**Background**

A consumer brand of hobby aircraft wants a radio-controlled electric flying wing for flying by live video. Its customers walk to a field, launch by hand, fly long circuits and land on the belly. They often break a wing, and want to fit a new one on the spot. The brand has the aircraft made under contract, 10,000 a year, and sells it fully equipped apart from the pilot's transmitter and goggles.

**Goals**

- At least 40 minutes of cruising on one charge, with an action camera aboard.
- Static thrust of 11 N from a 14.8 V supply.
- Stall no faster than 13 m/s with the action camera.
- Full control up to 35 m/s, and pull-ups of 6 g.
- Carry an action camera of 62 x 45 x 33 mm and 120 g. The balance point with and without it must agree within 3 mm.
- Wings come off and go on without tools. A wing must stay on when the aircraft hangs from it.
- Motor, video transmitter, flight electronics and pilot's camera can be replaced without cutting the airframe.

**Constraints**

- Span at most 950 mm. Flying mass at most 1.05 kg with the action camera.
- With the wings off, the largest piece fits a bag of 820 x 330 x 200 mm.
- Lands without wheels on grass and gravel.
- The pilot's camera is 14 mm wide with a 12 mm lens, and needs an unobstructed view ahead.
- Battery connector XT60, video antenna on an SMA thread.
- Factory cost at most 170 US dollars.
- The contract maker moulds plastics, rubber and bead foam, cuts, forms and machines sheet and bar, lays up composites, sews, bends wire and assembles circuit boards. It buys drives, radios, cells, tubes and standard hardware.

# The design

**What the limits ask of the wing**

I start from the heaviest aircraft allowed, 1.05 kg or 10.3 N. A flying wing trims with its trailing edge up, so I count on a lift coefficient of only 0.8. Stalling at 13 m/s then needs 2 x 10.3 / (1.225 x 13² x 0.8) = 0.124 m². I draw 0.154 m², counting the body between the roots, which brings the stall to 11.7 m/s. The span is 845 mm. At 950 mm the lift would act about 12% further out and load the wing joint by as much more, for area that I don't need.

The wing tapers from a 232 mm chord at the root to 126 mm near the tip and is swept forward, so the root stalls first while the outboard elevons still bite. Two elevons do all the steering. Two fixed fins at 50° give direction. Two small canards are fixed to the forebody.

The pilot's camera must see ahead, so the propeller goes behind. Forebody and battery then reach forward to balance it. The area-weighted quarter-chord point lies near station 422 from the nose, and I set the balance mark at 393. Forebody and canards take some of that margin, so flight tests must confirm it.

**Foam, and where it isn't enough**

For the airframe I weigh a thin plastic shell against bead foam. In 1 mm ABS, the skins of the two wing panels alone would weigh 0.209 m² x 1 mm x 1.05 g/cm³ = 220 g. The whole airframe in expanded polypropylene at 40 g/L comes to about 172 g by my estimate, and it springs back after a knock. At 10,000 a year the moulds pay. They ask for draft of mostly 1 to 2°, 3° where cavity and core shut on each other, and trailing edges of 3.5 mm, which the beads can fill.

At 6 g each wing lifts 31 N at the mass limit, and 28 N at the 0.95 kg or so that I expect. A one-piece wing won't go in the bag. So a 6 x 4 mm carbon tube, 400 mm long, runs across the body at station 432, and each wing's 8 mm carbon spar slides over it. Even if the body loaded the tube only at its middle, the stress would be 31 N x 240 mm / 17.0 mm³ = 437 MPa, less than half of what pultruded carbon bears. The spar stops 280 mm from the centre. Beyond it the foam alone would carry 10.7 N x 62 mm / 2,700 mm³ = 0.25 MPa in bending, about what crushes it. As that leaves no margin, a 3 mm carbon rod, glued 30 mm deep into the spar's plugged end, runs on to 340 mm from the centre. Alone it would see 10.7 N x 62 mm / 2.65 mm³ = 250 MPa. Past its end the foam carries 5.3 N x 36 mm / 1,600 mm³ = 0.12 MPa, about half of what crushes it. The outer wing still gets a load test.

Friction on the tube wouldn't reliably hold 10.3 N when the aircraft hangs from one wing. Each wing therefore has a plywood tab that a thumb screw clamps to a plate in the body, reached through the rear hatch. The screw sits 93 mm behind the tube, so the tab also stops the wing from twisting. The servo lead plugs in at the root.

Three ridges under the belly serve as skids. Gravel would tear bare foam, so they wear formed PVC guards of 0.4 mm, as do the leading edges.

**Elevons that fold 25° each way**

A hinge moulded as a thin skin of the wing would save pieces, but our foam moulds don't fill a skin that thin. Each elevon is its own moulding on a 0.1 mm polyester strip, 25 mm wide, glued underneath. A tape folded into the groove on top keeps the strip from peeling. A 2 mm carbon tube stiffens the elevon.

At 35 m/s and full throw, the hinge moment is about 750 Pa x 0.0079 m² x 0.031 m x 0.27 = 0.05 N m. The pushrod's ball sits 13 mm square under the hinge line, so up and down have the same lever. The servo arm is 12 mm. The servo gives 46 N mm at neutral and 45 at full throw, against 60 continuous and 180 at stall. A 9 g servo is enough, and it lies in the wing with 4 to 6 mm of foam above it.

**Thrust, charge and balance**

A 178 mm two-blade propeller would be more efficient, but its disc would pass 46 mm below the skids. Folding blades would get round that, yet at the same power it turns slower and needs more torque, so a heavier motor in the tail. I take three blades of 127 mm. The 2306 motor of 1,700 rpm per volt gives 0.17 N m at 30 A and about 2,000 rad/s, or 340 W. The ideal thrust of that disc is (2 x 1.225 x 0.01267 x 340²)^(1/3) = 15.3 N. With a figure of merit of 0.6, 11 N remains. Thirty amps is also the speed controller's steady limit. At launch this propeller follows the throwing hand, so the flight controller holds the motor still until 0.3 s after the push of the throw ends. At 8 m/s the aircraft is then 2.4 m on, out of the arm's reach. Height is lost meanwhile, even without lift at most 9.81 x 0.3² / 2 = 0.44 m. Even with the full 11 N, the motor then needs another 3.7 m/s x 1.05 kg / 11 N = 0.35 s to reach the stalling speed of 11.7 m/s, and without lift the fall would by then be 2.1 m. How much of that the wing saves has to be worked out, and throws must confirm the delay.

Cruising at 16 m/s with a lift-to-drag ratio of 6 takes about 55 W at the battery with 0.95 kg, and the electronics 14 W. A 300 g lithium-polymer pack holds some 45 Wh, enough for 33 minutes. Four 21700 cells of the same mass hold 62 Wh. With 85% used they give 46 minutes, and 42 at the mass limit. They can also deliver the current.

The action camera stands 264 mm ahead of the balance mark. The battery with its slider weighs about 324 g, so it must move 120 x 264 / 324 = 98 mm aft. The slider gives 100, plus 15 forward for trimming. Fully aft, the pack stops 1.5 mm short of the joining tube. Two rails hold the slider down. In a 6 g knock from the front the pack pulls with 19 N, and two finger-tight M3 screws at about 100 N each hold some 60 N by friction.

**Getting everything in, and out again**

The body is two halves glued at the height of the motor's axis, with a nose cover on magnets and two hatches. Each hatch has a foam tongue in front and a sprung catch behind. A glued-in motor bulkhead would be simple, but replacing it means cutting foam. Instead the motor is screwed to a moulded channel of glass-filled nylon, 102 mm long, which slides into the tail. Thrust pushes it inward, and two screws hold it to the electronics tray.

Battery mount, tray and lock plates are 3 mm plywood cut by laser, which needs no tools of their own. The cost limit decides several more choices. Both hatches share one catch, one guard fits both side skids, one lock plate fits both wings, and the pilot's camera sits in a 1.5 mm phenolic plate instead of carbon.

The flight controller is two boards, stacked on foam tape just behind the joining tube. Air enters by a scoop in the front hatch and leaves under the speed controller and video transmitter, whose heat sink hangs through the tray. The pilot camera's cable runs under the plywood. Battery leads run beside the pack to the power board, and phase wires pass over the motor mount's end wall.

The order of assembly is: guards, plywood and sockets into the lower half; keepers into the upper; glue the halves; fins; motor; electronics through the openings; wings, battery, covers and last the propeller. Power board, capacitor and speed controller are soldered together on the bench, so they also come out together.

**Check**

- Span: met, 845 mm.
- Mass: met on paper. I set out to reach 760 g, but pieces and cables add up to about 835 g, or 955 g with the camera. That leaves 95 g under the limit for glue and the blades' hinges, so the first aircraft gets weighed.
- Bag: met, once the joining tube is drawn out too. With one blade up, the body is about 734 x 287 x 163 mm.
- Stall, 11.7 m/s: to be tested.
- 6 g: met on paper in the joining tube, the rod and the foam beyond it; the outer wing is to be load tested. The body's foam round the tube sees 31 N / (6 x 50 mm) = 0.10 MPa if evenly pressed; the peak at the root, where the tube bends, is still to be calculated.
- Control at 35 m/s: met on servo torque, 46 of 60 N mm. Whether the forward-swept foam wing twists or flutters at that speed isn't shown, and needs an answer before release.
- Thrust, 11 N: not shown, and to be tested, as the estimate has no margin. It comes to 15.3 N x 0.6^(2/3) = 10.9 N, and only if the propeller takes all 340 W. At 2,000 rad/s, or 318 turns a second, that asks for a power coefficient of 340 / (1.225 x 318³ x 0.127⁵) = 0.26, about twice what such blades usually have. So thrust will probably fall short, and a motor with more rpm per volt be needed. Blades and motor must be matched by calculation first, and the pull on the blades' hinges worked out again for the new speed.
- Endurance, 42 to 46 minutes: to be tested.
- Carrying the action camera: met for size, with 63 x 46 x 34 mm of room, and mass, but it can't film ahead yet.
- Balance: met, within about 1 mm.
- Wings without tools, and hanging from one: met by the tab and thumb screw. The 10.3 N put only 0.01 MPa on the tab's 1,100 mm² of glue in the wing.
- Replacing motor, electronics and camera: met, though cable ties must be cut and the capacitor's glue broken.
- Pilot's view: met. The lens sits 0.5 mm behind the nose's face.
- XT60 and SMA: met.
- Landing on grass and gravel: not met while a low blade can strike; guard wear is to be tested.
- Cost: not costed, so the limit of 170 US dollars stays open until pieces, moulds and labour are added up, which must come before release. The shared pieces, laser-cut plywood and phenolic plate serve it.

Two features are still missing. The propeller disc reaches 20 mm below the skids, so a blade that stops low can strike the ground. The blades must be hinged to fold aft. Hub, pins and stops have to be worked out. At full throttle on the ground each blade pulls with 1.26 g x 32 mm x (2,000 rad/s)² = 160 N. A fast dive unloads the propeller, and on a full charge of 16.8 V the motor can then near 1,700 x 16.8 = 28,600 rpm, or 2,990 rad/s. The hinges must therefore hold 1.26 g x 32 mm x (2,990 rad/s)² = 360 N on each blade. The speed controller is set to brake the motor whenever the throttle is closed, as blades that still turn would stay spread. The thrust test must be run with the hinged blades fitted. The action camera has its seat, but it looks at a closed nose cover; filming ahead needs a second cover with a window, still to be designed. The action camera stands 112 mm behind the nose's tip, so it has to be worked out how much of the cover must give way to its view.

**Not released yet**

The model below still lacks the blades' hinges and the cover with a window. Both hold up its release, as do the open answers on thrust, flutter and cost.

design.py (build123d, millimetres) builds the pieces and their assembly, and ends with product, the parts list, where each made piece names the folder of its shop programs. Its other words: bodies: what moves as one, the first standing still; joins: how the copies of a body hold; joints: a tree, each at 0 in the pose drawn; stops: copies that meet at the end of a range; loops: pins that close a linkage; springs: their two ends; cables: drawn only; order: each copy with the way it comes from, and how far; show: about six seconds of the product at work; slings: cloth or cord fast to two bodies; yearly: how many are made in a year; spec: the ratings, loads, sizes and flows of such a product; drives: what moves each axis; tools: tool points with their payload; balances: it walks, flies, swims or balances. Part 1 of 3:

FILE: design.py
import functools
import math
from bisect import bisect
from itertools import accumulate

from build123d import *


# x runs aft from the nose tip, y toward the right wing, z up from the skids.
SPAN = 845
LENGTH = 710
SEAM = 43  # height of the glued seam between the fuselage halves, and of the motor's axis
DRAFT, LEAST_DRAFT = 2, 1
SHUT_DRAFT = 3  # of walls that run out of a piece, where the mould's halves shut on each other
GAP = 0.3  # between foam pieces that come apart
GLUE = 0.05
PLY = 3
FOAM_DENSITY = 0.04  # g/cm3 of the expanded polypropylene

# Fuselage lines. CHINE: station, half width, height of the widest line. Beside the wing it runs on past the root face.
CHINE = [(0, 10.5, 32), (13, 20, 33.3), (25, 26.5, 34.5), (42, 34.5, 36.2), (60, 40.5, 38), (83, 46, 40.3), (106, 49.5, 42.4), (130, 51.5, SEAM),
         (209, 55.5, SEAM), (254, 61, SEAM), (300, 69.5, SEAM), (346, 80.5, SEAM), (360, 84.5, SEAM), (369, 89, SEAM), (375.5, 94, SEAM),
         (378.5, 99, SEAM), (380, 106, SEAM), (383, 118, SEAM), (389, 127, SEAM), (400, 130, SEAM), (LENGTH, 130, SEAM)]
# Station, centre height; guide points (y, z) of shoulder, flank and foot; heights of the inner and the outer shelf toward the chine.
BACK = [(0, 40.5, 4, 40.3, 7, 39, 9, 37.4, 36, 34.5),
        (13, 50.5, 7.5, 50, 13, 47.5, 17, 43.5, 41, 38),
        (42, 67.5, 14, 66.5, 23, 60, 29, 54, 49, 43.5),
        (83, 85, 21, 84, 31, 75, 38.5, 65, 58, 50),
        (134, 98, 26, 97, 36, 86, 43.5, 73, 64, 54),
        (190, 108, 28, 107.5, 38.5, 92, 47.5, 76, 65, 54),
        (260, 112, 29, 111.5, 40, 93, 49.5, 75, 59, 49),
        (330, 108, 29, 107, 41, 91, 52, 70, 53, 47),
        (372, 102.5, 29, 101, 43, 85, 57, 66, 50, 46.5),
        (380, 101.5, 29, 100, 44, 83.5, 60, 65, 49.5, 46),
        (390, 100, 29, 98, 45, 82, 65, 64, 50.5, 49),
        (417, 95.5, 28, 93, 48, 78.5, 73, 64, 54.5, 54),
        (460, 89.5, 27, 87.5, 50, 76, 75, 65, 56.5, 56.5),
        (540, 79, 25, 77.5, 48, 69, 73, 58, 52, 52),
        (612, 70.5, 20, 69.5, 40, 61, 63, 51, 44.5, 44.5),
        (660, 66.5, 14, 66, 28, 56, 46, 47.5, 44.5, 44.5),
        (690, 63.5, 12, 63, 23, 52, 32, 45, 44.5, 44.5),
        (LENGTH, 61.5, 11, 61, 18, 51, 20, 44.5, 44.5, 44.5)]
BELLY = [(0, 23.5, 4, 23.7, 7, 25, 9, 26.6, 28, 29.5),
         (13, 19.5, 7.5, 19.8, 13, 22, 17, 25, 27, 29.5),
         (42, 16.5, 13, 16.8, 23, 20, 29, 24, 27.5, 31.5),
         (83, 15.5, 16, 15.8, 30, 19.5, 38.5, 25, 29.5, 35),
         (134, 15, 17, 15.3, 32, 19, 43.5, 26, 31, 37),
         (260, 14, 18, 14.3, 34, 18.5, 49, 27, 34, 39),
         (330, 13, 18, 13, 36, 18, 53, 27, 36.5, 40),
         (372, 12, 18, 12, 38, 17, 58, 27, 38.5, 40.5),
         (380, 12, 18, 12, 38, 17, 60, 28, 39, 41),
         (390, 11.5, 18, 11.5, 39, 17, 65, 30, 38.5, 39.5),
         (417, 11, 19, 11, 42, 17, 73, 32, 36.5, 36.5),
         (460, 11, 19, 11, 43, 17, 75, 32, 35, 35),
         (540, 13, 19, 13, 42, 19.5, 73, 35, 37.5, 37.5),
         (612, 18, 16, 18, 36, 26, 63, 39, 41.5, 41.5),
         (660, 21.5, 14, 22, 28, 32, 46, 40, 41.5, 41.5),
         (690, 23.5, 12, 24, 23, 34, 32, 41, 41.5, 41.5),
         (LENGTH, 24.5, 11, 25, 18, 35, 20, 41.5, 41.5, 41.5)]
ROOT_Y = 106  # the wing's root joint
ROOT_LE, ROOT_TE = 380, 612
DECK = [(ROOT_TE, ROOT_Y), (683, 83), (701, 58), (691, 38, 2), (LENGTH - 0.5, 17)]  # the tail deck's sawtooth edge
# Where the strakes and the tail deck are too thin to split, the upper half carries their whole edge
RIMS = [[(285, 63.5), (364, 78), (379, 87), (386, 104), (386, 110), (285, 110)],
        [(574, 110), (574, 103), (590, 87), (612, 76.5), (650, 61), (680, 43), (692, 33.5), (714, 33.5), (714, 110)]]
NOSE_END = 110  # rear seam of the nose cover
LENS_Z, LENS_HOLE = 32, 13
NOSE_VENT, NOSE_VENT_D = (97, 15), 3
ANTENNA_AT, ANTENNA_HOLE = (467, -75), 9
ROOT_DIMPLE, ROOT_DIMPLE_D, ROOT_DIMPLE_Z = (383, -102), 3, 42  # under the left root's leading edge

# Canard sections: y, leading edge, trailing edge, height, half thickness above and below.
CANARD = [(44, 129, 207, 53, 3.5, 3.5), (71.5, 175, 192, 57.5, 1.6, 1.6)]

# Skids: keel lines (station, depth short of the deepest point), the ridge's half width at SKID_FLANK above its keel.
SKID_FLANK = 28
FRONT_KEEL = [(115, 18), (150, 5), (185, 0.3), (210, 0), (235, 0.3), (275, 5), (315, 17)]
FRONT_SKID_HALF = 35
SIDE_KEEL = [(360, 22), (390, 7), (425, 0.5), (455, 0), (490, 0.5), (530, 8), (565, 24)]
SIDE_SKID_HALF, SIDE_SKID_Y, SIDE_SKID_LEAN = 23, 45.5, 20
FRONT_GUARD_DEEP, SIDE_GUARD_DEEP = 13, 16
GUARD = 0.4  # wall of the formed guards

# Hatches: half outlines (x, y, corner radius) on their seats.
FRONT_HATCH = [(134, 37, 12), (159, 58), (336, 58), (362, 42, 44), (373, 14, 66)]
FRONT_SEAT = 76
# The hollow under a hatch: station, ceiling, half width at the seat and at the ceiling.
FRONT_HOLLOW = [(158, 76, 33, 32), (168, 90, 34, 24), (205, 98, 39, 24), (240, 103, 39, 23), (298, 101, 40, 24), (318, 76, 39, 38)]
REAR_HATCH = [(418, 66.5, 26), (509, 66.5, 14), (555, 47, 130), (596, 38, 130), (633, 36, 17)]
REAR_SEAT = 55
REAR_LEAN, REAR_LEAN_FROM, REAR_LEAN_Z = 8, 500, 68  # behind this station its walls lean aft about that height, so that it swings out on its tongue
REAR_HOLLOW = [(427, 55, 46, 45), (434, 82, 52, 24), (460, 79, 59, 26), (505, 74, 59, 26), (550, 68, 40, 22), (558, 66, 38, 20), (568, 55, 35, 34)]
SCOOP_X, SCOOP_W, SCOOP_Z, SCOOP_LIP_Z = (160, 190), 21, (103.5, 99.5), 104.5
TONGUE_W, TONGUE_T, TONGUE_L, TONGUE_PLAY = 28, 6, 8, 0.2
FRONT_TONGUE_Z, REAR_TONGUE_Z = 80, 79.5  # undersides

# Wing sections: y, leading edge, trailing edge, height of the chord, half thickness above and below.
WING_ROOT = (ROOT_Y, ROOT_LE, ROOT_TE, SEAM, 13.7, 8)
WING_OUTER = (370, 358, 484, 41.5, 5.6, 5.6)
WING_TIP = [WING_OUTER, (381, 357, 479, 41.4, 5.2, 5.3), (387, 360, 476, 41.2, 4.8, 4.9), (393, 366, 473.5, 40.9, 4.3, 4.3), (400, 376.5, 470, 40, 3.6, 3.5),
            (408, 389.5, 467, 37.8, 3.1, 3), (415, 403.5, 465, 34.5, 2.7, 2.6), (420, 415, 464, 31.3, 2.4, 2.4), (SPAN / 2, 423, 464, 29.5, 2.3, 2.3)]
TRAILING = 3.5  # thickness of trailing edges, which the beads must fill
ELEVON_Y, ELEVON_GAP = (137, 369), 2
HINGE_X, HINGE_SWEEP, HINGE_Z = 558, 24, 39.6  # the hinge line at the elevon's inner end
ELEVON_THROW, ELEVON_BEVEL, HINGE_GAP = 25, 14, 2
STRIP_AFT, STRIP_T = (-11, 14), 0.1
STRIP_INSET, HINGE_TAPE_HIGH = 8, 4.5  # a second film, folded into the hinge's groove, keeps the strip from peeling
EDGE_GUARD_Y, EDGE_GUARD_DEEP, EDGE_GUARD_CORNER = (121.5, 370), 14.5, 5
BALANCE_AT, BALANCE_D = (393, 114, 40.5), 8  # the ball whose cap marks the centre of gravity under the wing

# Fins, in their own plane: x as the aircraft's, the span from the seam's height.
FIN_ANGLE, FIN_Y, FIN_BLEND = 50, 42, 3
FIN_ROOT = (0, 521, 640, 0, 6, 6)
FIN_TIP = (154, 613, 672.5, 0, 3, 3)
FIN_CORNER = [(656, 154), (671, 144.5)]
FIN_FOOT = [(537, 59), (562, 51.5, 150), (597, 47, 150), (642, 45)]  # inner edge of the foot, in plan
FIN_SOLE = [(536, 62), (548, 55.5), (570, 47)]  # its sole from the side
RUDDER = [(669, 127.5), (639, 131), (619.5, 30), (648, 26)]
RUDDER_LINE, RUDDER_DEEP = 1.5, 0.7

# Rooms in the fuselage
FLOOR_Z = 26
PAYLOAD_X, PAYLOAD, PAYLOAD_PLAY = 112, (33, 62, 45), 0.7  # an action camera stands on the floor under the front bridge, against two shoulders
PAYLOAD_LUG, PAYLOAD_LUG_Y, PAYLOAD_LUG_Z = 10, (18, 28), 62  # two lugs of the front hatch shut it in from behind
BAY_HALF = 33
LOWER_BAY = [(32, 10, 3), (75, 25, 30), (PAYLOAD_X - PAYLOAD_PLAY, 25, 2), (PAYLOAD_X - PAYLOAD_PLAY, BAY_HALF, 1), (365, BAY_HALF, 20), (390, 46, 20), (552, 46, 30), (608, 22, 10), (630, 16, 4)]
FRONT_OPENING = [(142, 33, 10), (190, 40, 100), (335, 41, 14), (364, 22, 14)]
REAR_OPENING = [(425, 59, 20), (507, 59, 10), (553, 40, 120), (595, 31, 120), (626, 29, 11)]
NOSE_HOLLOW = [(31, 42, 9, 6), (55, 59, 20, 11), (80, 71, 27, 15), (NOSE_END + 8, 74, 30, 20)]
TUNNEL_HALF, TUNNEL_Z = 33.2, 72  # under the front bridge
ARCH = [(320, 72, 39, 30), (365, 72, 54, 34), (440, 72, 56, 34), (443, 45, 56, 53.8)]  # under the bridge between the hatches
PACK_WAY, PACK_WAY_HALF, PACK_WAY_Z = (309.5, 436), 26.6, 78.5  # lets the battery slide aft under that bridge
KEEL_WELL, KEEL_WELL_HALF, KEEL_WELL_Z = (150, 500), 22, 21  # under the plywood, for blind nuts, cable tie and the camera's lead
FLOOR_GROOVE_X, FLOOR_GROOVE_W = 45, 4  # takes that lead on to the nose
OUTLET_X, OUTLET_W = (536, 580), 56  # the air leaves under transmitter and speed controller
TROUGH = [(513, 10.5), (OUTLET_X[0], 22), (OUTLET_X[1], 22), (604, 16)]  # leads the outside air past the transmitter's fins
PEGS, PEG, PEG_H = [(124, 41), (330, 57), (402, 76), (575, 74)], (14, 8), 5
NOSE_PEG, NOSE_PEG_D = (66, 33), 7
MAGNET_AT, MAGNET_D, MAGNET_H = (94, 38.5), 6, 3

# Wing joint
TUBE_X = 432
JOINER_D, JOINER_BORE, JOINER_L = 6, 4, 400
SPAR_D, SPAR_BORE, SPAR_Y = 8, 6.1, (102, 280)
SPAR_COVER_T = 3
TIP_ROD_D, TIP_ROD_Y = 3, (250, 340)  # glued into the spar's plugged end, it stiffens the outer wing
LOCK_X, LOCK_Y = 525, 38
LOCK_PLATE = [(27, 14, 3), (48, 14, 2), (48, 23, 2), (66, 23, 2)]  # y, half width, corner radius: its head is keyed between the fuselage halves
TAB_W, TAB_Y, TAB_PLAY, TAB_SET = 20, (28.5, 140), 0.4, 0.6
LEAD_X, LEAD_Z, LEAD_GROOVE = 450, 41, 4
SERVO_PLUG_L, ROOT_SOCKET, ROOT_SOCKET_DEEP = 14, (10.4, 4, 17), 10  # JR plug and socket
PLUG_POCKET = (16, 24)  # under the wing's root, for the plug and the lead's slack
ELEVON_TUBE_D, ELEVON_TUBE_AFT, ELEVON_TUBE_ALONG = 2, 11.5, (2, 242)

# Elevon drive, measured aft from the hinge line, along it and up from it.
HORN_ALONG = 104
PEDESTAL = [(2.5, 1.8, 22, 13), (-5.7, 2.3, 20, 7)]  # the foam pad that carries the horn: height, front, rear, half width
HORN_AFT, HORN_BASE, HORN_T, HORN_CHEEK, HORN_NOSE = -4.2, (23.7, 12.5), 1.8, 2, 3.5
HORN_PEG_AFT, HORN_PEG_PITCH, HORN_PEG_D, HORN_PEG_H = 6.3, 5.5, 1.8, 8
BALL_AFT, BALL_DROP = 0, 13  # square under the hinge line, so that the lever is the same up and down
BALL_D, BALL_W, LINK_D, LINK_T, LINK_L, LINK_THREAD = 4.8, 4.8, 7.5, 3.2, 17, 8  # ball link
SERVO_AFT, SERVO_UP = -72, 2.4
SERVO_SWING, ROD_SWING = (-28, 28), (-28, 28)  # what the full throw asks of the servo, which could turn 90 each way, and of the rod in its arm
ROD_D, ROD_BEND, ROD_CROSS, ROD_TAIL, ROD_THREAD, ROD_IN = 1.8, 2.2, 2, 4, 10, 6  # pushrod
# 9 g servo
SERVO_L, SERVO_W, SERVO_TOP, SERVO_BOTTOM, SERVO_AXIS = 22.8, 12.2, 6.8, 15.9, 6.1
SERVO_EARS, SERVO_EAR_T, SERVO_EAR_PITCH = 32.3, 2.5, 27.8
SERVO_COLLAR_D, SERVO_COLLAR_H, SERVO_SPLINE, SERVO_SPLINE_H = 11.6, 4, 4.8, 3
ARM_RADIUS, ARM_TIP, ARM_T, ARM_TOP = 12, 3, 1.5, 15

# 2306 motor and 5 x 4.2 inch propeller
MOTOR_X, MOTOR_CLEAR = 703, 30.6
MOTOR_D, MOTOR_H, MOTOR_BASE, MOTOR_BASE_T, MOTOR_HOLES = 29, 18.3, 24.9, 3.5, 16
STATOR_D, STATOR_H, MOTOR_SHAFT, MOTOR_STUD, MOTOR_SEAT = 23, 6, 5, 13, 11
# Motor mount: a channel that slides into the tail with the motor on it, and is screwed to the tray
MOUNT = [(5, -14), (10.7, -8.3), (11, 10.3)]  # half section about the motor's axis
MOUNT_WALL, MOUNT_END, MOUNT_PLAY, SHAFT_CLEAR = 2, 3, 0.15, 6
MOUNT_RELIEF = (5, 1)  # length and depth by which the duct's mouth stands off the end wall, clear of the gate's scar
MOUNT_FRONT, MOUNT_FULL, MOUNT_SCREWS, MOUNT_SCREW_L = 601, 670, (606, 618), 6  # stations: its walls rise from the first to the second
PHASE_D, PHASE_UP, PHASE_PITCH = 2, 11.4, 2.2  # the phase wires pass over the mount's end wall
BULLET_D, BULLET_PIN, BULLET_PIN_L, BULLET_SOCKET_L, BULLET_PLUG_L, BULLET_PITCH = 4.8, 3.5, 7, 13, 8, 5.5  # 3.5 mm bullet connectors
PROP_D, PROP_PITCH, PROP_BLADES, PROP_STEEPEST = 127, 107, 3, 32
HUB_D, HUB_H, HUB_BORE = 13, 6.5, 5.1
# Radius, chord, thickness, height of the chord's middle.
BLADE = [(4.5, 7.5, 2.4, 3.3), (12, 10, 2.1, 3.6), (22, 14, 1.8, 4.3), (34, 15.5, 1.6, 4.3), (46, 14, 1.4, 4), (56, 10.5, 1.3, 3.8), (PROP_D / 2, 5.5, 1.1, 3.6)]

# Hatch catch, measured aft from the hatch's rear end and up from the foam that it is glued to.
CATCH_Z = {"front": 90.5, "rear": 58}
CATCH_TAB_X, CATCH_TAB_L, CATCH_TAB_T, CATCH_TAB_H = -22, 12, 3, 24.5
CATCH_CASE_X, CATCH_WALL, CATCH_BOLT = (-61, -12), 1.5, (6, 3.6)
CATCH_PLAY, CATCH_TIP, CATCH_TRAVEL = 0.2, -2.5, 4.5
CATCH_RAMP, CATCH_RAMP_ANGLE, CATCH_CHAMFER = 4.2, 25, 1  # the ramp's run, and its angle from the vertical
SPRING_D, SPRING_WIRE, SPRING_COILS, SPRING_FITTED, SPRING_FREE = 3.4, 0.35, 10, 13, 16
KEEPER_X, KEEPER_W, KEEPER_T, KEEPER_CLEAR = (-5.5, 20), 20, 3, 0.8  # it reaches in under the hatch, that far over the nose

# Battery mount
BATTERY_X, BATTERY = 290, (75, 43, 43)  # four 21700 cells
SLIDER_TRAVEL = (-15, 100)  # at 0 it balances on the mark; fully aft it does so with the action camera
SLIDER_W, SLIDER_SCREWS = 55.2, [(-70, 15), (-70, -15)]  # measured from the pack's middle
SLIDER_EARS, RAIL_PLAY, RAIL_BAR, RAIL_LEG = (0, 20), 0.4, 8, 10  # the ears run in two rails, which hold the pack down
BASE_X, BASE_W, BASE_Z = (-85, 136), 62, 24
PACK_STOP, STOP_TAB, STOP_TAB_Y = (44, 14), 12, 12  # the wall ahead of the pack
GRIP_PAD = (70, 24, 2)
STRAP_W, STRAP_T = 20, 1.2
M3_CLEAR, NUT_BARREL, NUT_FLANGE, NUT_T, NUT_PRONG = 3.4, 4.2, 10, 0.8, (2, 2.5)
THUMB_SCREW_L, WASHER_D, WASHER_T = 8, 9, 0.8

# Electronics
CAMERA_X, CAMERA_W, CAMERA_L, LENS_D, LENS_L = 17.5, 14, 10, 12, 17  # the lens lies just behind the nose's face, so that the foam stays out of its field
CAMERA_PLATE, CAMERA_PLATE_T = (15, 6, 9), 1.5
TRAY = [(431, 44, 4), (550, 44, 10), (606, 20, 10), (628, 14, 3)]
TRAY_WINDOWS = [(436, 497, -37, -17), (538, 551, 3.5, 27.5), (563, 577, 3.5, 27.5)]  # for leads; for the air round the speed controller
PAD = (18, 14, 3)  # double-sided foam tape
BOARD, BOARD_HOLES, BOARD_HOLE = (50, 30, 1.6), (30, 24), 3  # the flight controller's 30 x 24 pattern
BOARD_X, BOARD_CORNER, DECK_GAP, BOARD_PADS = 472, 2, 11, 22
PITCH, PIN, PIN_HOLE, PIN_OUT, PIN_TAIL, SOCKET_H = 2.54, 0.64, 1, 6, 3, 8.5  # 0.1 inch headers
GRIP = 0.04  # by which plugs are tight on their pins and in their sockets
STACK_X, STACK_PINS = -8, 6
OUTPUT_X, OUTPUT_Y = -20.5, {"left": -3.6, "throttle": 0, "right": 3.6}
PORTS = {"camera": (-5.5, -11.6, -90), "radio": (-5.5, 11.6, 90), "satellite": (21.6, 0, 0), "video": (5.5, -11.6, -90), "usb": (5.5, 11.6, 90)}  # x, y, the way that the mouth faces
PORT_WAYS = {"camera": 4, "radio": 4, "satellite": 4, "video": 6, "usb": 7}  # only ports with the same supply pins take the same plug
POWER_PAD, POWER_HOLE = (21.3, 5), 2.5
XT60_AT, XT60, XT60_PITCH = (298, 35.5), (16, 15.6, 8.2), 7.2  # it lies on the ledge beside the battery
POWER_LEAD, TIE_AT, TIE_W, TIE_T, TIE_HEAD = 3.2, (441, 20), 2.5, 1, (3.6, 4.7, 5)
VTX_AT, VTX, VTX_SINK = (558, -15), (36, 36, 5), (24, 24, 6)  # it lies over the outlet, with its heat sink down through the tray
RADIO_AT, RADIO = (463, 33), (20, 13, 4)
USB_AT, USB = (491, 34), (20, 16, 6)
GPS_AT, GPS = (524, -10), (20, 20, 7)
ESC_AT, ESC = (557, 15.5), (29, 18, 7)
CAPACITOR_X, CAPACITOR_D, CAPACITOR_L = 522, 10, 16
SMA_BODY, SMA_FERRULE, SMA_THREAD, SMA_STUD, SMA_NUT = 6.4, 5, 6.35, 11.4, (8, 2)
ANTENNA_D, ANTENNA_H, ANTENNA_Z = 8, 16.5, 48.5
ANTENNA_PLATE, ANTENNA_NOTCH = (26, 22), (20, 57)  # the notch under the rear hatch's edge lets a spanner at nut and antenna: width, ceiling

# Levels and places that follow
TRAY_Z = FLOOR_Z + PLY
SLIDER_Z = BASE_Z + PLY
PACK_Z = SLIDER_Z + PLY + GRIP_PAD[2]
TAPE_Z = TRAY_Z + PAD[2]
UPPER_DECK_Z = TAPE_Z + BOARD[2] + DECK_GAP
HORN_Z = PEDESTAL[-1][0]
HORN_WIDE = BALL_W + 2 * HORN_CHEEK  # over both cheeks at the ball
CATCH_HALF = CATCH_BOLT[0] / 2 + CATCH_PLAY + CATCH_WALL
LID_X, LID_HALF = (CATCH_CASE_X[0] - CATCH_WALL - 0.1, CATCH_CASE_X[1]), CATCH_HALF + CATCH_WALL + 0.1
BOLT_TOP = -CATCH_WALL - CATCH_PLAY
KEEPER_UNDER = BOLT_TOP + KEEPER_CLEAR
HATCH_END = {"front": FRONT_HATCH[-1][0], "rear": REAR_HATCH[-1][0]}


# ---------------------------------------------------------------- curves and plain bodies

UP = (Align.CENTER, Align.CENTER, Align.MIN)
DOWN = (Align.CENTER, Align.CENTER, Align.MAX)


def sin(angle):
    return math.sin(math.radians(angle))


def cos(angle):
    return math.cos(math.radians(angle))


def tan(angle):
    return math.tan(math.radians(angle))


def faired(rows, x):
    """The row at x, on fair curves that pass through the given rows and never overshoot them."""
    k = min(max(bisect([row[0] for row in rows], x) - 1, 0), len(rows) - 2)
    step = rows[k + 1][0] - rows[k][0]
    t = (x - rows[k][0]) / step

    def slope(i, column):
        near = [(b[column] - a[column], b[0] - a[0]) for a, b in zip(rows[max(i - 1, 0):], rows[max(i - 1, 0) + 1:i + 2])]
        (rise_a, run_a), (rise_b, run_b) = near[0], near[-1]
        if rise_a * rise_b <= 0:
            return 0
        return 3 * (run_a + run_b) / ((run_a + 2 * run_b) * run_a / rise_a + (2 * run_a + run_b) * run_b / rise_b)

    return (x, *((1 + 2 * t) * (1 - t) ** 2 * rows[k][c] + t * (1 - t) ** 2 * step * slope(k, c)
                 + t * t * (3 - 2 * t) * rows[k + 1][c] + t * t * (t - 1) * step * slope(k + 1, c) for c in range(1, len(rows[0]))))


def between(a, b, x):
    """The row at x on the straight line through rows a and b."""
    return tuple(u + (v - u) * (x - a[0]) / (b[0] - a[0]) for u, v in zip(a, b))


def guided(points):
    """A cubic spline drawn by its guide points."""
    n = len(points) - 3
    return Edge.make_bspline(points, [0, 0, 0, *range(n + 1), n, n, n], 3)


def both_sides(half):
    """A whole outline from its right half, front to rear."""
    return [*((x, -y, *r) for x, y, *r in half if y), *reversed([p for p in half if p[1]])]


def whole_section(half):
    """A whole front outline (y, z) from its right half."""
    return [*half, *((-y, *rest) for y, *rest in reversed(half))]


def rectangle(x0, x1, y0, y1, radius=0):
    return [(x0, y0, radius), (x1, y0, radius), (x1, y1, radius), (x0, y1, radius)]


def outline(points):
    """A sketch through corners (x, y) or (x, y, radius)."""
    with BuildSketch() as sketch:
        Polygon(*[p[:2] for p in points], align=None)
        for x, y, *radius in points:
            if radius and radius[0]:
                fillet(sketch.vertices().sort_by_distance((x, y, 0))[0], radius[0])
    return sketch.sketch


def drafted(points, z0, z1, draft=DRAFT, grow=0):
    """An outline at z0, grown by grow, and drawn to z1; it narrows on its way by draft."""
    way = 1 if z1 > z0 else -1
    with BuildPart() as block:
        with BuildSketch(Plane((0, 0, z0), (1, 0, 0), (0, 0, way))):
            add(outline([(x, way * y, *r) for x, y, *r in points]))
            if grow:
                offset(amount=grow, kind=Kind.INTERSECTION)
        extrude(amount=abs(z1 - z0), taper=draft)
    return block.part


def peg(at, d, z0, z1, draft=DRAFT):
    """A round pin of diameter d at z0 that narrows toward z1."""
    high = abs(z1 - z0)
    return Solid.make_cone(d / 2, d / 2 - high * tan(draft), high, Plane((*at, z0), z_dir=(0, 0, z1 - z0)))


def rod(d, start, end):
    way = Vector(end) - Vector(start)
    return Solid.make_cylinder(d / 2, way.length, Plane(start, z_dir=way))


def slab(x0, x1, y0, y1, z0, z1):
    return Solid.make_box(x1 - x0, y1 - y0, z1 - z0, Plane((x0, y0, z0)))


def profile_along_y(points, y0, y1):
    """A side outline (x, z), drawn from y0 to y1."""
    return Solid.extrude(Face(Wire.make_polygon([(x, y0, z) for x, z in points])), (0, y1 - y0, 0))


def profile_along_x(points, x0, x1):
    """A front outline (y, z), drawn from x0 to x1."""
    return Solid.extrude(Face(Wire.make_polygon([(x0, y, z) for y, z in points])), (x1 - x0, 0, 0))


def other_hand(shape, plane=Plane.XZ):
    with BuildPart() as mirrored:
        add(shape)
        mirror(about=plane, mode=Mode.REPLACE)
    return mirrored.part


def pair(shape):
    return [shape, shape.mirror(Plane.XZ)]


def aerofoil(row, grow=0, trailing=TRAILING):
    """A section across y with a NACA four-digit thickness and a blunt trailing edge, thickened all round by grow."""
    y, front, rear, z, above, below = row
    points = []
    for k in range(-14, 15):
        s = (abs(k) / 14) ** 2
        full = 10 * (0.2969 * math.sqrt(s) - 0.126 * s - 0.3516 * s ** 2 + 0.2843 * s ** 3 - 0.1036 * s ** 4)
        high = ((above if k > 0 else below) - 0.09 * trailing / 2) * full + s * s * trailing / 2
        points.append(Vector(front + s * (rear - front), y, z + math.copysign(high, k)))
    ways = [(points[min(k + 1, 28)] - points[max(k - 1, 0)]).normalized() for k in range(29)]
    points = [p + Vector(-w.Z, 0, w.X) * grow for p, w in zip(points, ways)]
    return Wire([Edge.make_spline(points, parameters=list(range(29))), Edge.make_line(points[-1], points[0])])


# ---------------------------------------------------------------- fuselage

def fuselage_section(x):
    _, wide, mid = faired(CHINE, x)
    back, belly = faired(BACK, x), faired(BELLY, x)
    edge = min(back[-1] - mid, mid - belly[-1]) / 2

    def guides(row, way):
        _, centre, y1, z1, y2, z2, y3, z3, inner, outer = row
        return [(y1 / 2, centre), (y1, z1), (y2, z2), (y3, z3), (y3 + 0.5 * (wide - y3), inner), (y3 + 0.85 * (wide - y3), outer), (wide - 0.2, mid + way * edge)]

    side = [(0, belly[1]), *guides(belly, -1), (wide + 0.1, mid), *reversed(guides(back, 1))]
    return Wire([guided([(x, y, z) for y, z in [*side, (0, back[1]), *((-y, z) for y, z in reversed(side))]])])


@functools.cache
def skin():
    """The fuselage's outer body, lofted through sections that lie closest where the chine turns."""
    fine = [k / 10 for k in range(10 * LENGTH + 1)]
    marks = [(x, 1.5 * faired(CHINE, x)[1], 60 * math.atan((x - ROOT_LE) / 15)) for x in fine]
    run = [0, *accumulate(math.dist(a, b) for a, b in zip(marks, marks[1:]))]
    count = 64
    return Solid.make_loft([fuselage_section(fine[min(bisect(run, run[-1] * k / count - 1e-6), len(fine) - 1)]) for k in range(count + 1)])


def plan(z):
    """What the root faces and the deck's edge leave of the body, drafted from the seam toward z."""
    return drafted(both_sides([(-20, ROOT_Y), *DECK]), SEAM, z, LEAST_DRAFT)


def under_seam():
    """All that lies under the seam, which dips to the lens along the nose cover."""
    nose = between((0, LENS_Z), (NOSE_END, SEAM), -60)
    return profile_along_y([nose, (NOSE_END, SEAM), (LENGTH + 60, SEAM), (LENGTH + 60, -60), (-60, -60)], -200, 200)


def canard():
    return Solid.make_loft([aerofoil(row) for row in CANARD], ruled=True)


def skid(keel, half, grow=0):
    """A ridge with a round keel, whose deepest point is at z = 0 once its guard is on."""
    side = [(0.14 * half + 0.8 * grow, GUARD - grow + 0.8), (0.42 * half + 1.25 * grow, 0.32 * SKID_FLANK), (0.7 * half + 1.25 * grow, 0.66 * SKID_FLANK), (half + 1.25 * grow, SKID_FLANK)]
    ridge = [*((-y, z) for y, z in reversed(side)), (0, GUARD - grow - 0.4), *side]
    sections = []
    for k in range(13):
        x, rise = faired(keel, keel[0][0] + (keel[-1][0] - keel[0][0]) * k / 12)
        points = [(x, y, z + rise) for y, z in ridge]
        sections.append(Wire([guided(points), Edge.make_line(points[-1], points[0])]))
    return Solid.make_loft(sections)


def side_skid_place(side):
    return Location((0, side * SIDE_SKID_Y, 0.4), (side * SIDE_SKID_LEAN, 0, 0))


def seam_z(x):
    return min(between((0, LENS_Z), (NOSE_END, SEAM), x)[1], SEAM)


def mirrored_points(points):
    return [(x, side * y) for x, y in points for side in (1, -1)]


def across(x0, x1, half, radius=0):
    return rectangle(x0, x1, -half, half, radius)


def round_about(at, size, radius):
    return rectangle(at[0] - size[0] / 2, at[0] + size[0] / 2, at[1] - size[1] / 2, at[1] + size[1] / 2, radius)


def seat(end, gap=0):
    """The recess that a hatch lies in; with a gap, the room that the hatch takes."""
    high = 60
    if end == "front":
        return drafted(both_sides(FRONT_HATCH), FRONT_SEAT + high, FRONT_SEAT, grow=high * tan(DRAFT) - gap)
    with BuildPart() as recess:
        for z in (REAR_SEAT, REAR_SEAT + high):
            with BuildSketch(Plane.XY.offset(z)):
                add(outline(both_sides([(x + (x > REAR_LEAN_FROM) * (z - REAR_LEAN_Z) * tan(REAR_LEAN), y, r) for x, y, r in REAR_HATCH])))
                if grow := (z - REAR_SEAT) * tan(DRAFT) - gap:
                    offset(amount=grow, kind=Kind.INTERSECTION)
        loft(ruled=True)
    return recess.part


def hollow(rows, z):
    """A room with sloping walls, open downward at z."""
    return Solid.make_loft([Wire.make_polygon([(x, -low, z), (x, low, z), (x, high, ceiling), (x, -high, ceiling)]) for x, ceiling, low, high in rows], ruled=True)


def plate_slot(x1, thick, sizes, z, way):
    """The tapered slot that takes one half of a six-sided plate."""
    wide, narrow, high = sizes
    ease = high * tan(LEAST_DRAFT)
    levels = [(z - way * 3, wide + GLUE + 3 * (wide - narrow) / high, 0.15), (z + way * (high + GLUE), narrow + GLUE, 0.1 - ease)]
    return Solid.make_loft([Wire.make_polygon([(x, y, level) for x, y, _ in across(x1 - thick - play, x1 + play, half)]) for level, half, play in levels], ruled=True)


def behind_nose(gap=0):
    """All that lies behind the nose cover's seam, which leans aft."""
    lean = lambda z: NOSE_END - gap + (z - SEAM) * tan(DRAFT)
    return profile_along_y([(lean(-60), -60), (LENGTH + 70, -60), (LENGTH + 70, 200), (lean(200), 200)], -210, 210)


def mount_duct(way):
    """Each half's part of the duct that the motor mount slides in; the upper one has a groove for the phase wires."""
    (sole, floor), (knee, knee_z), (wide, top) = MOUNT
    wide, groove = wide + MOUNT_PLAY, 1.5 * PHASE_PITCH + 1
    if way < 0:
        half = [(sole + MOUNT_PLAY, floor), (knee + MOUNT_PLAY, knee_z), (wide + 0.2, 1)]
    else:
        half = [(wide + 0.2, -1), (wide, top + MOUNT_PLAY), (groove, top + MOUNT_PLAY), (groove - 0.3, PHASE_UP + PHASE_D / 2 + 0.5)]
    return profile_along_x([(y, SEAM + z) for y, z in whole_section(half)], MOUNT_SCREWS[-1], MOTOR_X)


def seam_channels(way):
    """What each fuselage half takes of the joining tube's channel and of the motor's seat."""
    return [rod(JOINER_D + 0.1, (TUBE_X, -ROOT_Y - 1, SEAM), (TUBE_X, ROOT_Y + 1, SEAM)),
            *pair(rod(SPAR_D + 0.4, (TUBE_X, SPAR_Y[0] - 0.5, SEAM), (TUBE_X, ROOT_Y + 2, SEAM))),
            mount_duct(way),
            rod(MOTOR_CLEAR, (MOTOR_X - 0.5, 0, SEAM), (LENGTH + 2, 0, SEAM))]


def camera_seat(way):
    return [rod(LENS_HOLE, (-2, 0, LENS_Z), (CAMERA_X - 0.5, 0, LENS_Z)),
            plate_slot(CAMERA_X, CAMERA_PLATE_T, CAMERA_PLATE, LENS_Z, way),
            drafted(across(CAMERA_X - 0.7, CAMERA_X + CAMERA_L + 8, CAMERA_W / 2 + 1), LENS_Z - way * 6, LENS_Z + way * (CAMERA_W / 2 + 0.5))]


def magnet_pockets(way):
    z = seam_z(MAGNET_AT[0])
    return [peg(at, MAGNET_D + 0.2, z - way, z + way * MAGNET_H, LEAST_DRAFT) for at in mirrored_points([MAGNET_AT])]


def rims(play=0):
    return [rim for points in RIMS for rim in pair(drafted(points, SEAM + 1, SEAM - 8, SHUT_DRAFT, play))]


@functools.cache
def lower_body():
    with BuildPart() as body:
        add(skin())
        add([skid(FRONT_KEEL, FRONT_SKID_HALF), *(side_skid_place(side) * skid(SIDE_KEEL, SIDE_SKID_HALF) for side in (1, -1))])
        add(plan(-10), mode=Mode.INTERSECT)
        add(under_seam(), mode=Mode.INTERSECT)
        add([drafted(round_about(at, PEG, 3), SEAM - 1, SEAM + PEG_H, 5) for at in mirrored_points(PEGS)])  # locate the upper half
    return body.part


def lower_outside():
    """The trough round the air outlet."""
    (front, _), *_, (rear, _) = TROUGH
    with BuildPart() as trough:
        add(drafted(across(front, rear, OUTLET_W / 2 + 1), 8, FLOOR_Z))
        add(profile_along_y([*TROUGH, (rear, 0), (front, 0)], -OUTLET_W, OUTLET_W), mode=Mode.INTERSECT)
    return [trough.part]


def lock_plate_outline():
    return [(LOCK_X + x, y, r) for x, y, r in whole_section([(half, y, r) for y, half, r in LOCK_PLATE])]


def lower_inside():
    top = SEAM + 1
    x, y = ANTENNA_AT
    reach = NUT_FLANGE / 2 + 1.5
    return [drafted(both_sides(LOWER_BAY), top, FLOOR_Z),
            drafted(across(*OUTLET_X, OUTLET_W / 2, 3), FLOOR_Z + 1, TROUGH[1][1] - 1),
            drafted(across(*KEEL_WELL, KEEL_WELL_HALF, 10), FLOOR_Z + 1, KEEL_WELL_Z),
            drafted(across(FLOOR_GROOVE_X, KEEL_WELL[0] + 2, FLOOR_GROOVE_W / 2), FLOOR_Z + 1, KEEL_WELL_Z),
            drafted(across(*(BATTERY_X + end for end in BASE_X), BASE_W / 2, 6), FLOOR_Z + 1, BASE_Z, grow=0.3),
            drafted(across(MOUNT_SCREWS[0] - reach, MOUNT_SCREWS[1] + reach, reach, 4), FLOOR_Z + 1, BASE_Z),  # under the mount's blind nuts
            *pair(drafted(lock_plate_outline(), top, SEAM - PLY, grow=0.3)),
            drafted(across(LEAD_X - ROOT_SOCKET[0] / 2, LEAD_X + ROOT_SOCKET[0] / 2, ROOT_Y + 2), top, SEAM - ROOT_SOCKET[1], SHUT_DRAFT, 0.35),
            drafted(rectangle(x - SMA_BODY / 2, x + SMA_BODY / 2, y - SMA_BODY / 2, -40), top, SEAM - SMA_BODY - 0.3, LEAST_DRAFT, grow=0.4),
            *(peg(at, NOSE_PEG_D + 0.3, seam_z(at[0]) + 1, seam_z(at[0]) - PEG_H - 0.5, 5) for at in mirrored_points([NOSE_PEG])),
            *rims(2 * GLUE), *magnet_pockets(-1), *camera_seat(-1), *seam_channels(-1)]


def make_lower_fuselage():
    with BuildPart() as half:
        add(lower_body())
        for room in (*lower_outside(), *lower_inside()):
            add(room, mode=Mode.SUBTRACT)
    return half.part


@functools.cache
def upper_body():
    with BuildPart() as bounds:
        add(rims())
        add(plan(-10), mode=Mode.INTERSECT)
        add(plan(130))
    with BuildPart() as body:
        add(skin())
        add(pair(canard()))
        add(bounds.part, mode=Mode.INTERSECT)
        add(behind_nose(), mode=Mode.INTERSECT)
    return body.part


def fin_socket():
    with BuildPart() as socket:
        add([FIN_PLACE[1] * fin_blade(), fin_foot()])
        add(fin_bounds(), mode=Mode.INTERSECT)
        add(slab(500, LENGTH, 0, 200, 80, 200), mode=Mode.SUBTRACT)
    return socket.part


def upper_outside():
    return [seat("front"), seat("rear"), *pair(fin_socket())]


def pack_way():
    return drafted(across(*PACK_WAY, PACK_WAY_HALF), SEAM - 1, PACK_WAY_Z, SHUT_DRAFT)


def mount_relief():
    (long, deep), (wide, top) = MOUNT_RELIEF, MOUNT[-1]
    return drafted(across(MOTOR_X - long, MOTOR_X, wide + deep), SEAM - 1, SEAM + top + MOUNT_PLAY, LEAST_DRAFT, 0.2)


def upper_inside():
    low = SEAM - 1
    front, rear = FRONT_HATCH[0][0], REAR_HATCH[0][0]
    ease = lambda z: (z - low) * tan(SHUT_DRAFT)
    keeper_tops = {end: z + KEEPER_UNDER + KEEPER_T for end, z in CATCH_Z.items()}
    antenna_x, antenna_y = ANTENNA_AT
    return [drafted(both_sides(FRONT_OPENING), low, FRONT_SEAT + 1),
            drafted(both_sides(REAR_OPENING), low, REAR_SEAT + 1),
            drafted(across(NOSE_END - 5, front + 25, TUNNEL_HALF), low, TUNNEL_Z, SHUT_DRAFT),
            hollow(ARCH, low),
            pack_way(),
            *(drafted(across(x - TONGUE_L - 1, x + 15, TONGUE_W / 2), low, z + TONGUE_T, SHUT_DRAFT, ease(z + TONGUE_T) + TONGUE_PLAY) for x, z in ((front, FRONT_TONGUE_Z), (rear, REAR_TONGUE_Z))),
            *(drafted(across(HATCH_END[end] - 15, HATCH_END[end] + KEEPER_X[1], KEEPER_W / 2), low, z, SHUT_DRAFT, ease(z) + 0.2) for end, z in keeper_tops.items()),
            drafted(across(LOCK_X - TAB_W / 2, LOCK_X + TAB_W / 2, ROOT_Y + 2), low, SEAM + PLY + TAB_PLAY, SHUT_DRAFT, TAB_PLAY + 0.2),
            peg(ROOT_DIMPLE, ROOT_DIMPLE_D + 0.2, ROOT_DIMPLE_Z - 4, ROOT_DIMPLE_Z),
            drafted(round_about(ANTENNA_AT, ANTENNA_PLATE, 2), low, SEAM + PLY + GLUE, grow=0.4),
            drafted(rectangle(antenna_x - ANTENNA_NOTCH[0] / 2, antenna_x + ANTENNA_NOTCH[0] / 2, antenna_y - 6, -50, 4), low, ANTENNA_NOTCH[1]),
            *(drafted(round_about(at, PEG, 3), low, SEAM + PEG_H + 0.5, 5, GLUE) for at in mirrored_points(PEGS)),
            *seam_channels(1), mount_relief()]


def antenna_hole():
    return peg(ANTENNA_AT, ANTENNA_HOLE + 0.7, SEAM - 1, 70, LEAST_DRAFT)


def make_upper_fuselage():
    with BuildPart() as half:
        add(upper_body())
        for room in (*upper_outside(), antenna_hole(), *upper_inside()):
            add(room, mode=Mode.SUBTRACT)
    return half.part


@functools.cache
def nose_body():
    with BuildPart() as body:
        add(skin())
        add(behind_nose(GAP), mode=Mode.SUBTRACT)
        add(under_seam(), mode=Mode.SUBTRACT)
        add([peg(at, NOSE_PEG_D + 0.2, seam_z(at[0]) + 1, seam_z(at[0]) - PEG_H, 5) for at in mirrored_points([NOSE_PEG])])
    return body.part


def nose_outside():
    return [peg(NOSE_VENT, NOSE_VENT_D + 0.3, 95, 68, LEAST_DRAFT)]


def nose_inside():
    return [hollow(NOSE_HOLLOW, LENS_Z - 2), *camera_seat(1), *magnet_pockets(1)]


def make_nose_cover():
    with BuildPart() as cover:
        add(nose_body())
        for room in (*nose_outside(), *nose_inside()):
            add(room, mode=Mode.SUBTRACT)
    return cover.part


# ---------------------------------------------------------------- hatches

HATCHES = {"front": (FRONT_HATCH, FRONT_SEAT, FRONT_HOLLOW, FRONT_TONGUE_Z), "rear": (REAR_HATCH, REAR_SEAT, REAR_HOLLOW, REAR_TONGUE_Z)}


def tongue_outline(end):
    x = HATCHES[end][0][0][0]
    return across(x - TONGUE_L, x + 3, TONGUE_W / 2, 2)


def tongue(end):
    z = HATCHES[end][-1]
    return drafted(tongue_outline(end), z + TONGUE_T, z - 0.5)


def payload_lugs():
    front = PAYLOAD_X + PAYLOAD[0] + 2 * PAYLOAD_PLAY
    return pair(drafted(rectangle(front, front + PAYLOAD_LUG, *PAYLOAD_LUG_Y, 2), FRONT_SEAT + 1, PAYLOAD_LUG_Z))


@functools.cache
def hatch_body(end):
    with BuildPart() as body:
        add(skin())
        add(seat(end, GAP), mode=Mode.INTERSECT)
        add(tongue(end))
        if end == "front":
            add(payload_lugs())
    return body.part


def hatch_outside(end):
    """The slit for the catch's tab, and the front hatch's air scoop."""
    x, z = HATCH_END[end] + CATCH_TAB_X, CATCH_Z[end]
    cuts = [drafted(across(x - CATCH_TAB_L / 2 - CATCH_TRAVEL, x + CATCH_TAB_L / 2, CATCH_TAB_T / 2), z + 20, z - 1, LEAST_DRAFT, grow=0.6)]
    if end == "front":
        ramp = list(zip(SCOOP_X, SCOOP_Z))
        ends = [between(*ramp, SCOOP_X[0] - 5), between(*ramp, SCOOP_X[1] + 5)]
        with BuildPart() as scoop:
            add(drafted(across(SCOOP_X[0] - 2, SCOOP_X[1] + 0.5, SCOOP_W / 2 + 0.3, 2), 116, 95))
            add(profile_along_y([*ends, (ends[1][0], 120), (ends[0][0], 120)], -20, 20), mode=Mode.INTERSECT)
        cuts.append(scoop.part)
    return cuts

def hatch_inside(end):
    half, z, rows, tongue_z = HATCHES[end]
    x, rear = half[0][0], HATCH_END[end]
    catch_top, keeper_top = CATCH_Z[end], CATCH_Z[end] + KEEPER_UNDER + KEEPER_T + 0.5
    rooms = [hollow([(row[0], row[1] - 0.5, *row[2:]) for row in rows], z - 1),
             drafted(across(x - TONGUE_L - 3, x + 24, TONGUE_W / 2 + 2), z - 1, tongue_z),
             drafted(across(rear + LID_X[0], rear + 5, LID_HALF), z - 1, catch_top, grow=0.2 + (catch_top - z) * tan(DRAFT)),
             drafted(across(rear + KEEPER_X[0] - 1.5, rear + 5, KEEPER_W / 2), z - 1, keeper_top, grow=0.7 + (keeper_top - z) * tan(DRAFT)),
             pack_way()]
    if end == "front":
        rooms.append(drafted(across(SCOOP_X[1] - 1.5, SCOOP_X[1] + 18, SCOOP_W / 2 - 1), 90, SCOOP_LIP_Z, SHUT_DRAFT, 0.25))  # opens the scoop into the bay
    return rooms


def hatch(end):
    with BuildPart() as lid:
        add(hatch_body(end))
        for room in (*hatch_outside(end), *hatch_inside(end)):
            add(room, mode=Mode.SUBTRACT)
    return lid.part


def make_front_hatch():
    return hatch("front")


def make_rear_hatch():
    return hatch("rear")


# ---------------------------------------------------------------- fins

FIN_PLACE = {side: Location((0, side * FIN_Y, SEAM), (side * FIN_ANGLE, 0, 0)) for side in (1, -1)}


def fin_blade(thinner=0):
    rows = [(*row[:4], row[4] - thinner, row[5] - thinner) for row in (FIN_ROOT, FIN_TIP)]
    return Solid.make_loft([aerofoil(row, trailing=TRAILING - 2 * thinner) for row in rows], ruled=True)


def fin_bounds():
    """The right fin and its foot keep within this, so that the socket draws straight up."""
    front, rear = FIN_FOOT[0], FIN_FOOT[-1]
    high = 130
    points = [*FIN_FOOT, (rear[0] + 50, rear[1]), (rear[0] + 50, 170), (front[0], 170)]
    return drafted(points, SEAM + high, SEAM, LEAST_DRAFT, grow=(high - 18) * tan(LEAST_DRAFT)) - under_sole()


def under_sole():
    return profile_along_y([(400, FIN_SOLE[0][1]), *FIN_SOLE, (800, FIN_SOLE[-1][1]), (800, -200), (400, -200)], -200, 500)


def fin_foot():
    """The wedge that fills the socket inboard of the right fin."""
    low, high = SEAM - 1, 90
    inner = lambda z: FIN_Y + 0.5 + (z - SEAM) / tan(FIN_ANGLE)
    return profile_along_x([(30, low), (inner(low), low), (inner(high), high), (30, high)], FIN_FOOT[0][0] - 10, FIN_FOOT[-1][0] - 1)


def rudder_line():
    """The groove that marks the rudder on both faces."""
    with BuildPart() as groove:
        with BuildSketch():
            with BuildLine():
                Polyline(*RUDDER)
                offset(amount=RUDDER_LINE / 2, kind=Kind.INTERSECTION)
            make_face()
        extrude(amount=10, both=True)
        add(fin_blade(RUDDER_DEEP).moved(Location((0.5, 0, 0))), mode=Mode.SUBTRACT)
        add(slab(500, LENGTH, 0, 200, -0.8, 0.8), mode=Mode.SUBTRACT)
    return groove.part


@functools.cache
def make_right_fin():
    flat = FIN_PLACE[1].inverse()
    corner = [between(*FIN_CORNER, 650), between(*FIN_CORNER, 680), (690, 170)]
    with BuildPart() as fin:
        add(fin_blade())
        add(flat * (skin() & fin_foot()))
        fillet(fin.edges(Select.NEW).sort_by(Axis.Z)[-1], FIN_BLEND)  # blends the inner face into the fuselage's back
        add(rudder_line(), mode=Mode.SUBTRACT)
        add(drafted(corner, -10, 10, 0), mode=Mode.SUBTRACT)
        add(flat * fin_bounds(), mode=Mode.INTERSECT)
    return fin.part


def make_left_fin():
    return other_hand(make_right_fin())


# ---------------------------------------------------------------- wings and elevons

HINGE = Location((HINGE_X, ELEVON_Y[0], HINGE_Z), (0, 0, HINGE_SWEEP))  # x aft of the right hinge line, y along it
HINGE_L = (ELEVON_Y[1] - ELEVON_Y[0]) / cos(HINGE_SWEEP)
ARM_ALONG = HORN_ALONG - ROD_BEND - ROD_CROSS / 2
SERVO_ALONG = ARM_ALONG - ARM_TOP + ARM_T / 2  # the servo's ears


def hinge_x(y, aft=0):
    return HINGE_X - (y - ELEVON_Y[0]) * tan(HINGE_SWEEP) + aft / cos(HINGE_SWEEP)


def wing_row(y):
    return between(WING_ROOT, WING_OUTER, y)


def wing_panel(grow=0, past=0):
    return Solid.make_loft([aerofoil(wing_row(ROOT_Y - 2), grow), aerofoil(wing_row(WING_OUTER[0] + past), grow)], ruled=True)


def wing_tip():
    spans = [WING_OUTER[0] + (SPAN / 2 - WING_OUTER[0]) * k / 14 for k in range(15)]
    return Solid.make_loft([aerofoil(faired(WING_TIP, y)) for y in spans])


def elevon_bounds(aft, lean, inset, end_lean):
    """A block over the elevon's plan: its front wall stands aft of the hinge and leans aft, its ends lean inward."""
    def level(up):
        y0, y1 = ELEVON_Y[0] + inset + up * tan(end_lean), ELEVON_Y[1] - inset - up * tan(end_lean)
        front, rear = aft + up * tan(lean), 50 + up * tan(SHUT_DRAFT)
        return Wire.make_polygon([(hinge_x(y, a), y, HINGE_Z + up) for y, a in ((y0, front), (y0, rear), (y1, rear), (y1, front))])
    return Solid.make_loft([level(-3), level(15)], ruled=True)


def hinge_land():
    """The flat under the hinge that the strip is glued to."""
    front, rear = STRIP_AFT[0] - 0.5, STRIP_AFT[1] + 0.5
    corners = [(hinge_x(y, a), y) for y, a in ((ELEVON_Y[0] - 1.5, front), (ELEVON_Y[0] - 1.5, rear), (ELEVON_Y[1] + 0.5, rear), (ELEVON_Y[1] + 0.5, front))]
    return drafted(corners, HINGE_Z - 4, HINGE_Z, SHUT_DRAFT)


@functools.cache
def wing_body():
    lean = 20 * tan(LEAST_DRAFT)
    root = [(ROOT_Y - 10, SEAM - 20), (ROOT_Y + lean, SEAM - 20), (ROOT_Y, SEAM), (ROOT_Y + lean, SEAM + 20), (ROOT_Y - 10, SEAM + 20)]
    with BuildPart() as body:
        add([wing_panel(), wing_tip()])
        with Locations(BALANCE_AT):
            Sphere(BALANCE_D / 2)
        add(profile_along_x(root, ROOT_LE - 10, ROOT_TE + 10), mode=Mode.SUBTRACT)
    return body.part


def wing_upper_side():
    return [elevon_bounds(-HINGE_GAP / 2, -DRAFT, -ELEVON_GAP / 4, -SHUT_DRAFT)]


def wing_under_side():
    """Hinge land, spar channel, servo pocket, and the groove and pocket for the servo's lead and plug."""
    low, top = -8, SERVO_UP + SERVO_W / 2
    front, rear = SERVO_AFT - SERVO_AXIS, SERVO_AFT - SERVO_AXIS + SERVO_L
    ear = (SERVO_EARS - SERVO_L) / 2
    y0, y1, y2, y3 = SERVO_ALONG - SERVO_BOTTOM, SERVO_ALONG + SERVO_EAR_T, SERVO_ALONG + SERVO_TOP, SERVO_ALONG + ARM_TOP + 2
    pocket = [(front, y0), (rear, y0), (rear, SERVO_ALONG), (rear + ear, SERVO_ALONG), (rear + ear, y1), (rear, y1), (rear, y2), (SERVO_AFT + 10, y2), (SERVO_AFT + 10, y3),
              (front - 1.5, y3), (front - 1.5, y1), (front - ear, y1), (front - ear, SERVO_ALONG), (front, SERVO_ALONG)]
    return [hinge_land(), spar_channel(),
            *(drafted(rectangle(TUBE_X - half, TUBE_X + half, SPAR_Y[1], TIP_ROD_Y[1] + 0.5), HINGE_Z + low, ceiling, LEAST_DRAFT, 0.3)
              for half, ceiling in ((TIP_ROD_D / 2, SEAM + TIP_ROD_D / 2 + GLUE), (SPAR_D / 2, SEAM - SPAR_D / 2 + GLUE))),  # for the tip rod, and for the cover under it
            HINGE * drafted(pocket, low, top, LEAST_DRAFT, grow=0.3),
            HINGE * drafted(rectangle(front - 13, front + 1, y0 - 4, y0 + 7, 2), low, SERVO_UP + 2.5),
            drafted(rectangle(LEAD_X - LEAD_GROOVE / 2, LEAD_X + LEAD_GROOVE / 2, ROOT_Y - 2, 168), HINGE_Z + low, LEAD_Z + 1.5, grow=0.3),
            drafted(rectangle(LEAD_X - PLUG_POCKET[0] / 2, LEAD_X + PLUG_POCKET[0] / 2, ROOT_Y - 5, ROOT_Y + PLUG_POCKET[1], 3), HINGE_Z + low, LEAD_Z + 3)]


def spar_channel():
    """Open to the underside; its round top sets the spar in line with the joining tube."""
    radius, deep = SPAR_D / 2 + GLUE, 12
    shoulder = (radius * cos(LEAST_DRAFT), radius * sin(LEAST_DRAFT))
    mouth = (shoulder[0] + deep * tan(LEAST_DRAFT), shoulder[1] - deep)
    with BuildPart() as channel:
        with BuildSketch(Plane((TUBE_X, SPAR_Y[0], SEAM), (1, 0, 0), (0, -1, 0))):
            with BuildLine():
                Polyline(shoulder, mouth, (-mouth[0], mouth[1]), (-shoulder[0], shoulder[1]))
                ThreePointArc((-shoulder[0], shoulder[1]), (0, radius), shoulder)
            make_face()
        extrude(amount=SPAR_Y[0] - SPAR_Y[1] - 2)
        split(bisect_by=Plane((0, SPAR_Y[1] + 0.5, SEAM), z_dir=(0, cos(DRAFT), sin(DRAFT))), keep=Keep.BOTTOM)
        split(bisect_by=Plane((0, SPAR_Y[0] + 1, SEAM), z_dir=(0, cos(SHUT_DRAFT), -sin(SHUT_DRAFT))))
    return channel.part


SPAR_COVER = rectangle(-SPAR_D / 2 - 0.1, SPAR_D / 2 + 0.1, 0, TIP_ROD_Y[1] - ROOT_Y - 0.5, 0.5)


def make_spar_cover():
    """Glued into the channel under the spar and the tip rod."""
    with BuildPart() as cover:
        with BuildSketch():
            add(outline(SPAR_COVER))
        extrude(amount=SPAR_COVER_T)
    return cover.part


def tab_slot(mouth=ROOT_Y - 1):
    """The slot in the root face that the locking tab is glued into."""
    end = TAB_Y[1] + GLUE
    ends = [(y, GLUE + (end - y) * tan(0.6)) for y in (end, mouth)]
    return Solid.make_loft([Wire.make_polygon([(x, y, z) for x, z, _ in round_about((LOCK_X, SEAM + PLY / 2), (TAB_W + 2 * play, PLY + 2 * play), 0)]) for y, play in ends], ruled=True)


@functools.cache
def make_right_wing():
    with BuildPart() as wing:
        add(wing_body())
        for room in (*wing_upper_side(), *wing_under_side(), tab_slot()):
            add(room, mode=Mode.SUBTRACT)
    return wing.part


def make_left_wing():
    return other_hand(make_right_wing())


def pedestal():
    levels = [[(x, HORN_ALONG + y, z) for x, y, _ in across(front, rear, half)] for z, front, rear, half in PEDESTAL]
    return HINGE * Solid.make_loft([Wire.make_polygon(level) for level in levels], ruled=True)


def elevon_body():
    with BuildPart() as body:
        add(wing_panel())
        add(elevon_bounds(HINGE_GAP / 2, ELEVON_BEVEL, 0.75 * ELEVON_GAP, LEAST_DRAFT), mode=Mode.INTERSECT)
        add(hinge_land(), mode=Mode.SUBTRACT)
        add(pedestal())
    return body.part


def elevon_under_side():
    """The groove for the carbon tube, and the holes for the horn's pegs."""
    half, low = ELEVON_TUBE_D / 2, HORN_Z - 1
    return [HINGE * drafted(rectangle(ELEVON_TUBE_AFT - half, ELEVON_TUBE_AFT + half, *ELEVON_TUBE_ALONG), low, ELEVON_TUBE_D + GLUE, LEAST_DRAFT, grow=0.2),
            *(HINGE * peg((HORN_PEG_AFT, HORN_ALONG + way * HORN_PEG_PITCH / 2), HORN_PEG_D + 0.15, low, HORN_Z + HORN_PEG_H + 0.5, LEAST_DRAFT) for way in (1, -1))]


@functools.cache
def make_right_elevon():
    with BuildPart() as elevon:
        add(elevon_body())
        for room in elevon_under_side():
            add(room, mode=Mode.SUBTRACT)
    return elevon.part


def make_left_elevon():
    return other_hand(make_right_elevon())


STRIP_ALONG = (STRIP_INSET, HINGE_L - STRIP_INSET)
STRIP_NOTCH = (PEDESTAL[0][1] - 0.3, PEDESTAL[0][-1])  # its front and its half width
STRIP = [(STRIP_AFT[0], STRIP_ALONG[0], 1), (STRIP_AFT[1], STRIP_ALONG[0], 1),
         (STRIP_AFT[1], HORN_ALONG - STRIP_NOTCH[1], 1), (STRIP_NOTCH[0], HORN_ALONG - STRIP_NOTCH[1], 2.5), (STRIP_NOTCH[0], HORN_ALONG + STRIP_NOTCH[1], 2.5), (STRIP_AFT[1], HORN_ALONG + STRIP_NOTCH[1], 1),
         (STRIP_AFT[1], STRIP_ALONG[1], 1), (STRIP_AFT[0], STRIP_ALONG[1], 1)]


def make_hinge_strip():
    with BuildPart() as strip:
        with BuildSketch():
            add(outline(STRIP))  # notched for the horn's pedestal
        extrude(amount=STRIP_T / 2, both=True)
    return strip.part


def make_hinge_tape():
    """Pressed onto both walls of the groove and onto the strip between them. x aft of the hinge line, y along it from its middle."""
    def groove(inset, high):
        return [(-HINGE_GAP / 2 - high * tan(DRAFT) + inset, high), (-HINGE_GAP / 2 + inset, inset), (HINGE_GAP / 2 - inset, inset), (HINGE_GAP / 2 + high * tan(ELEVON_BEVEL) - inset, high)]
    with BuildPart() as tape:
        with BuildSketch(Plane.XZ):
            add(outline([*groove(0, HINGE_TAPE_HIGH), *reversed(groove(STRIP_T, HINGE_TAPE_HIGH))]))
        extrude(amount=HINGE_L / 2 - STRIP_INSET, both=True)
    return tape.part
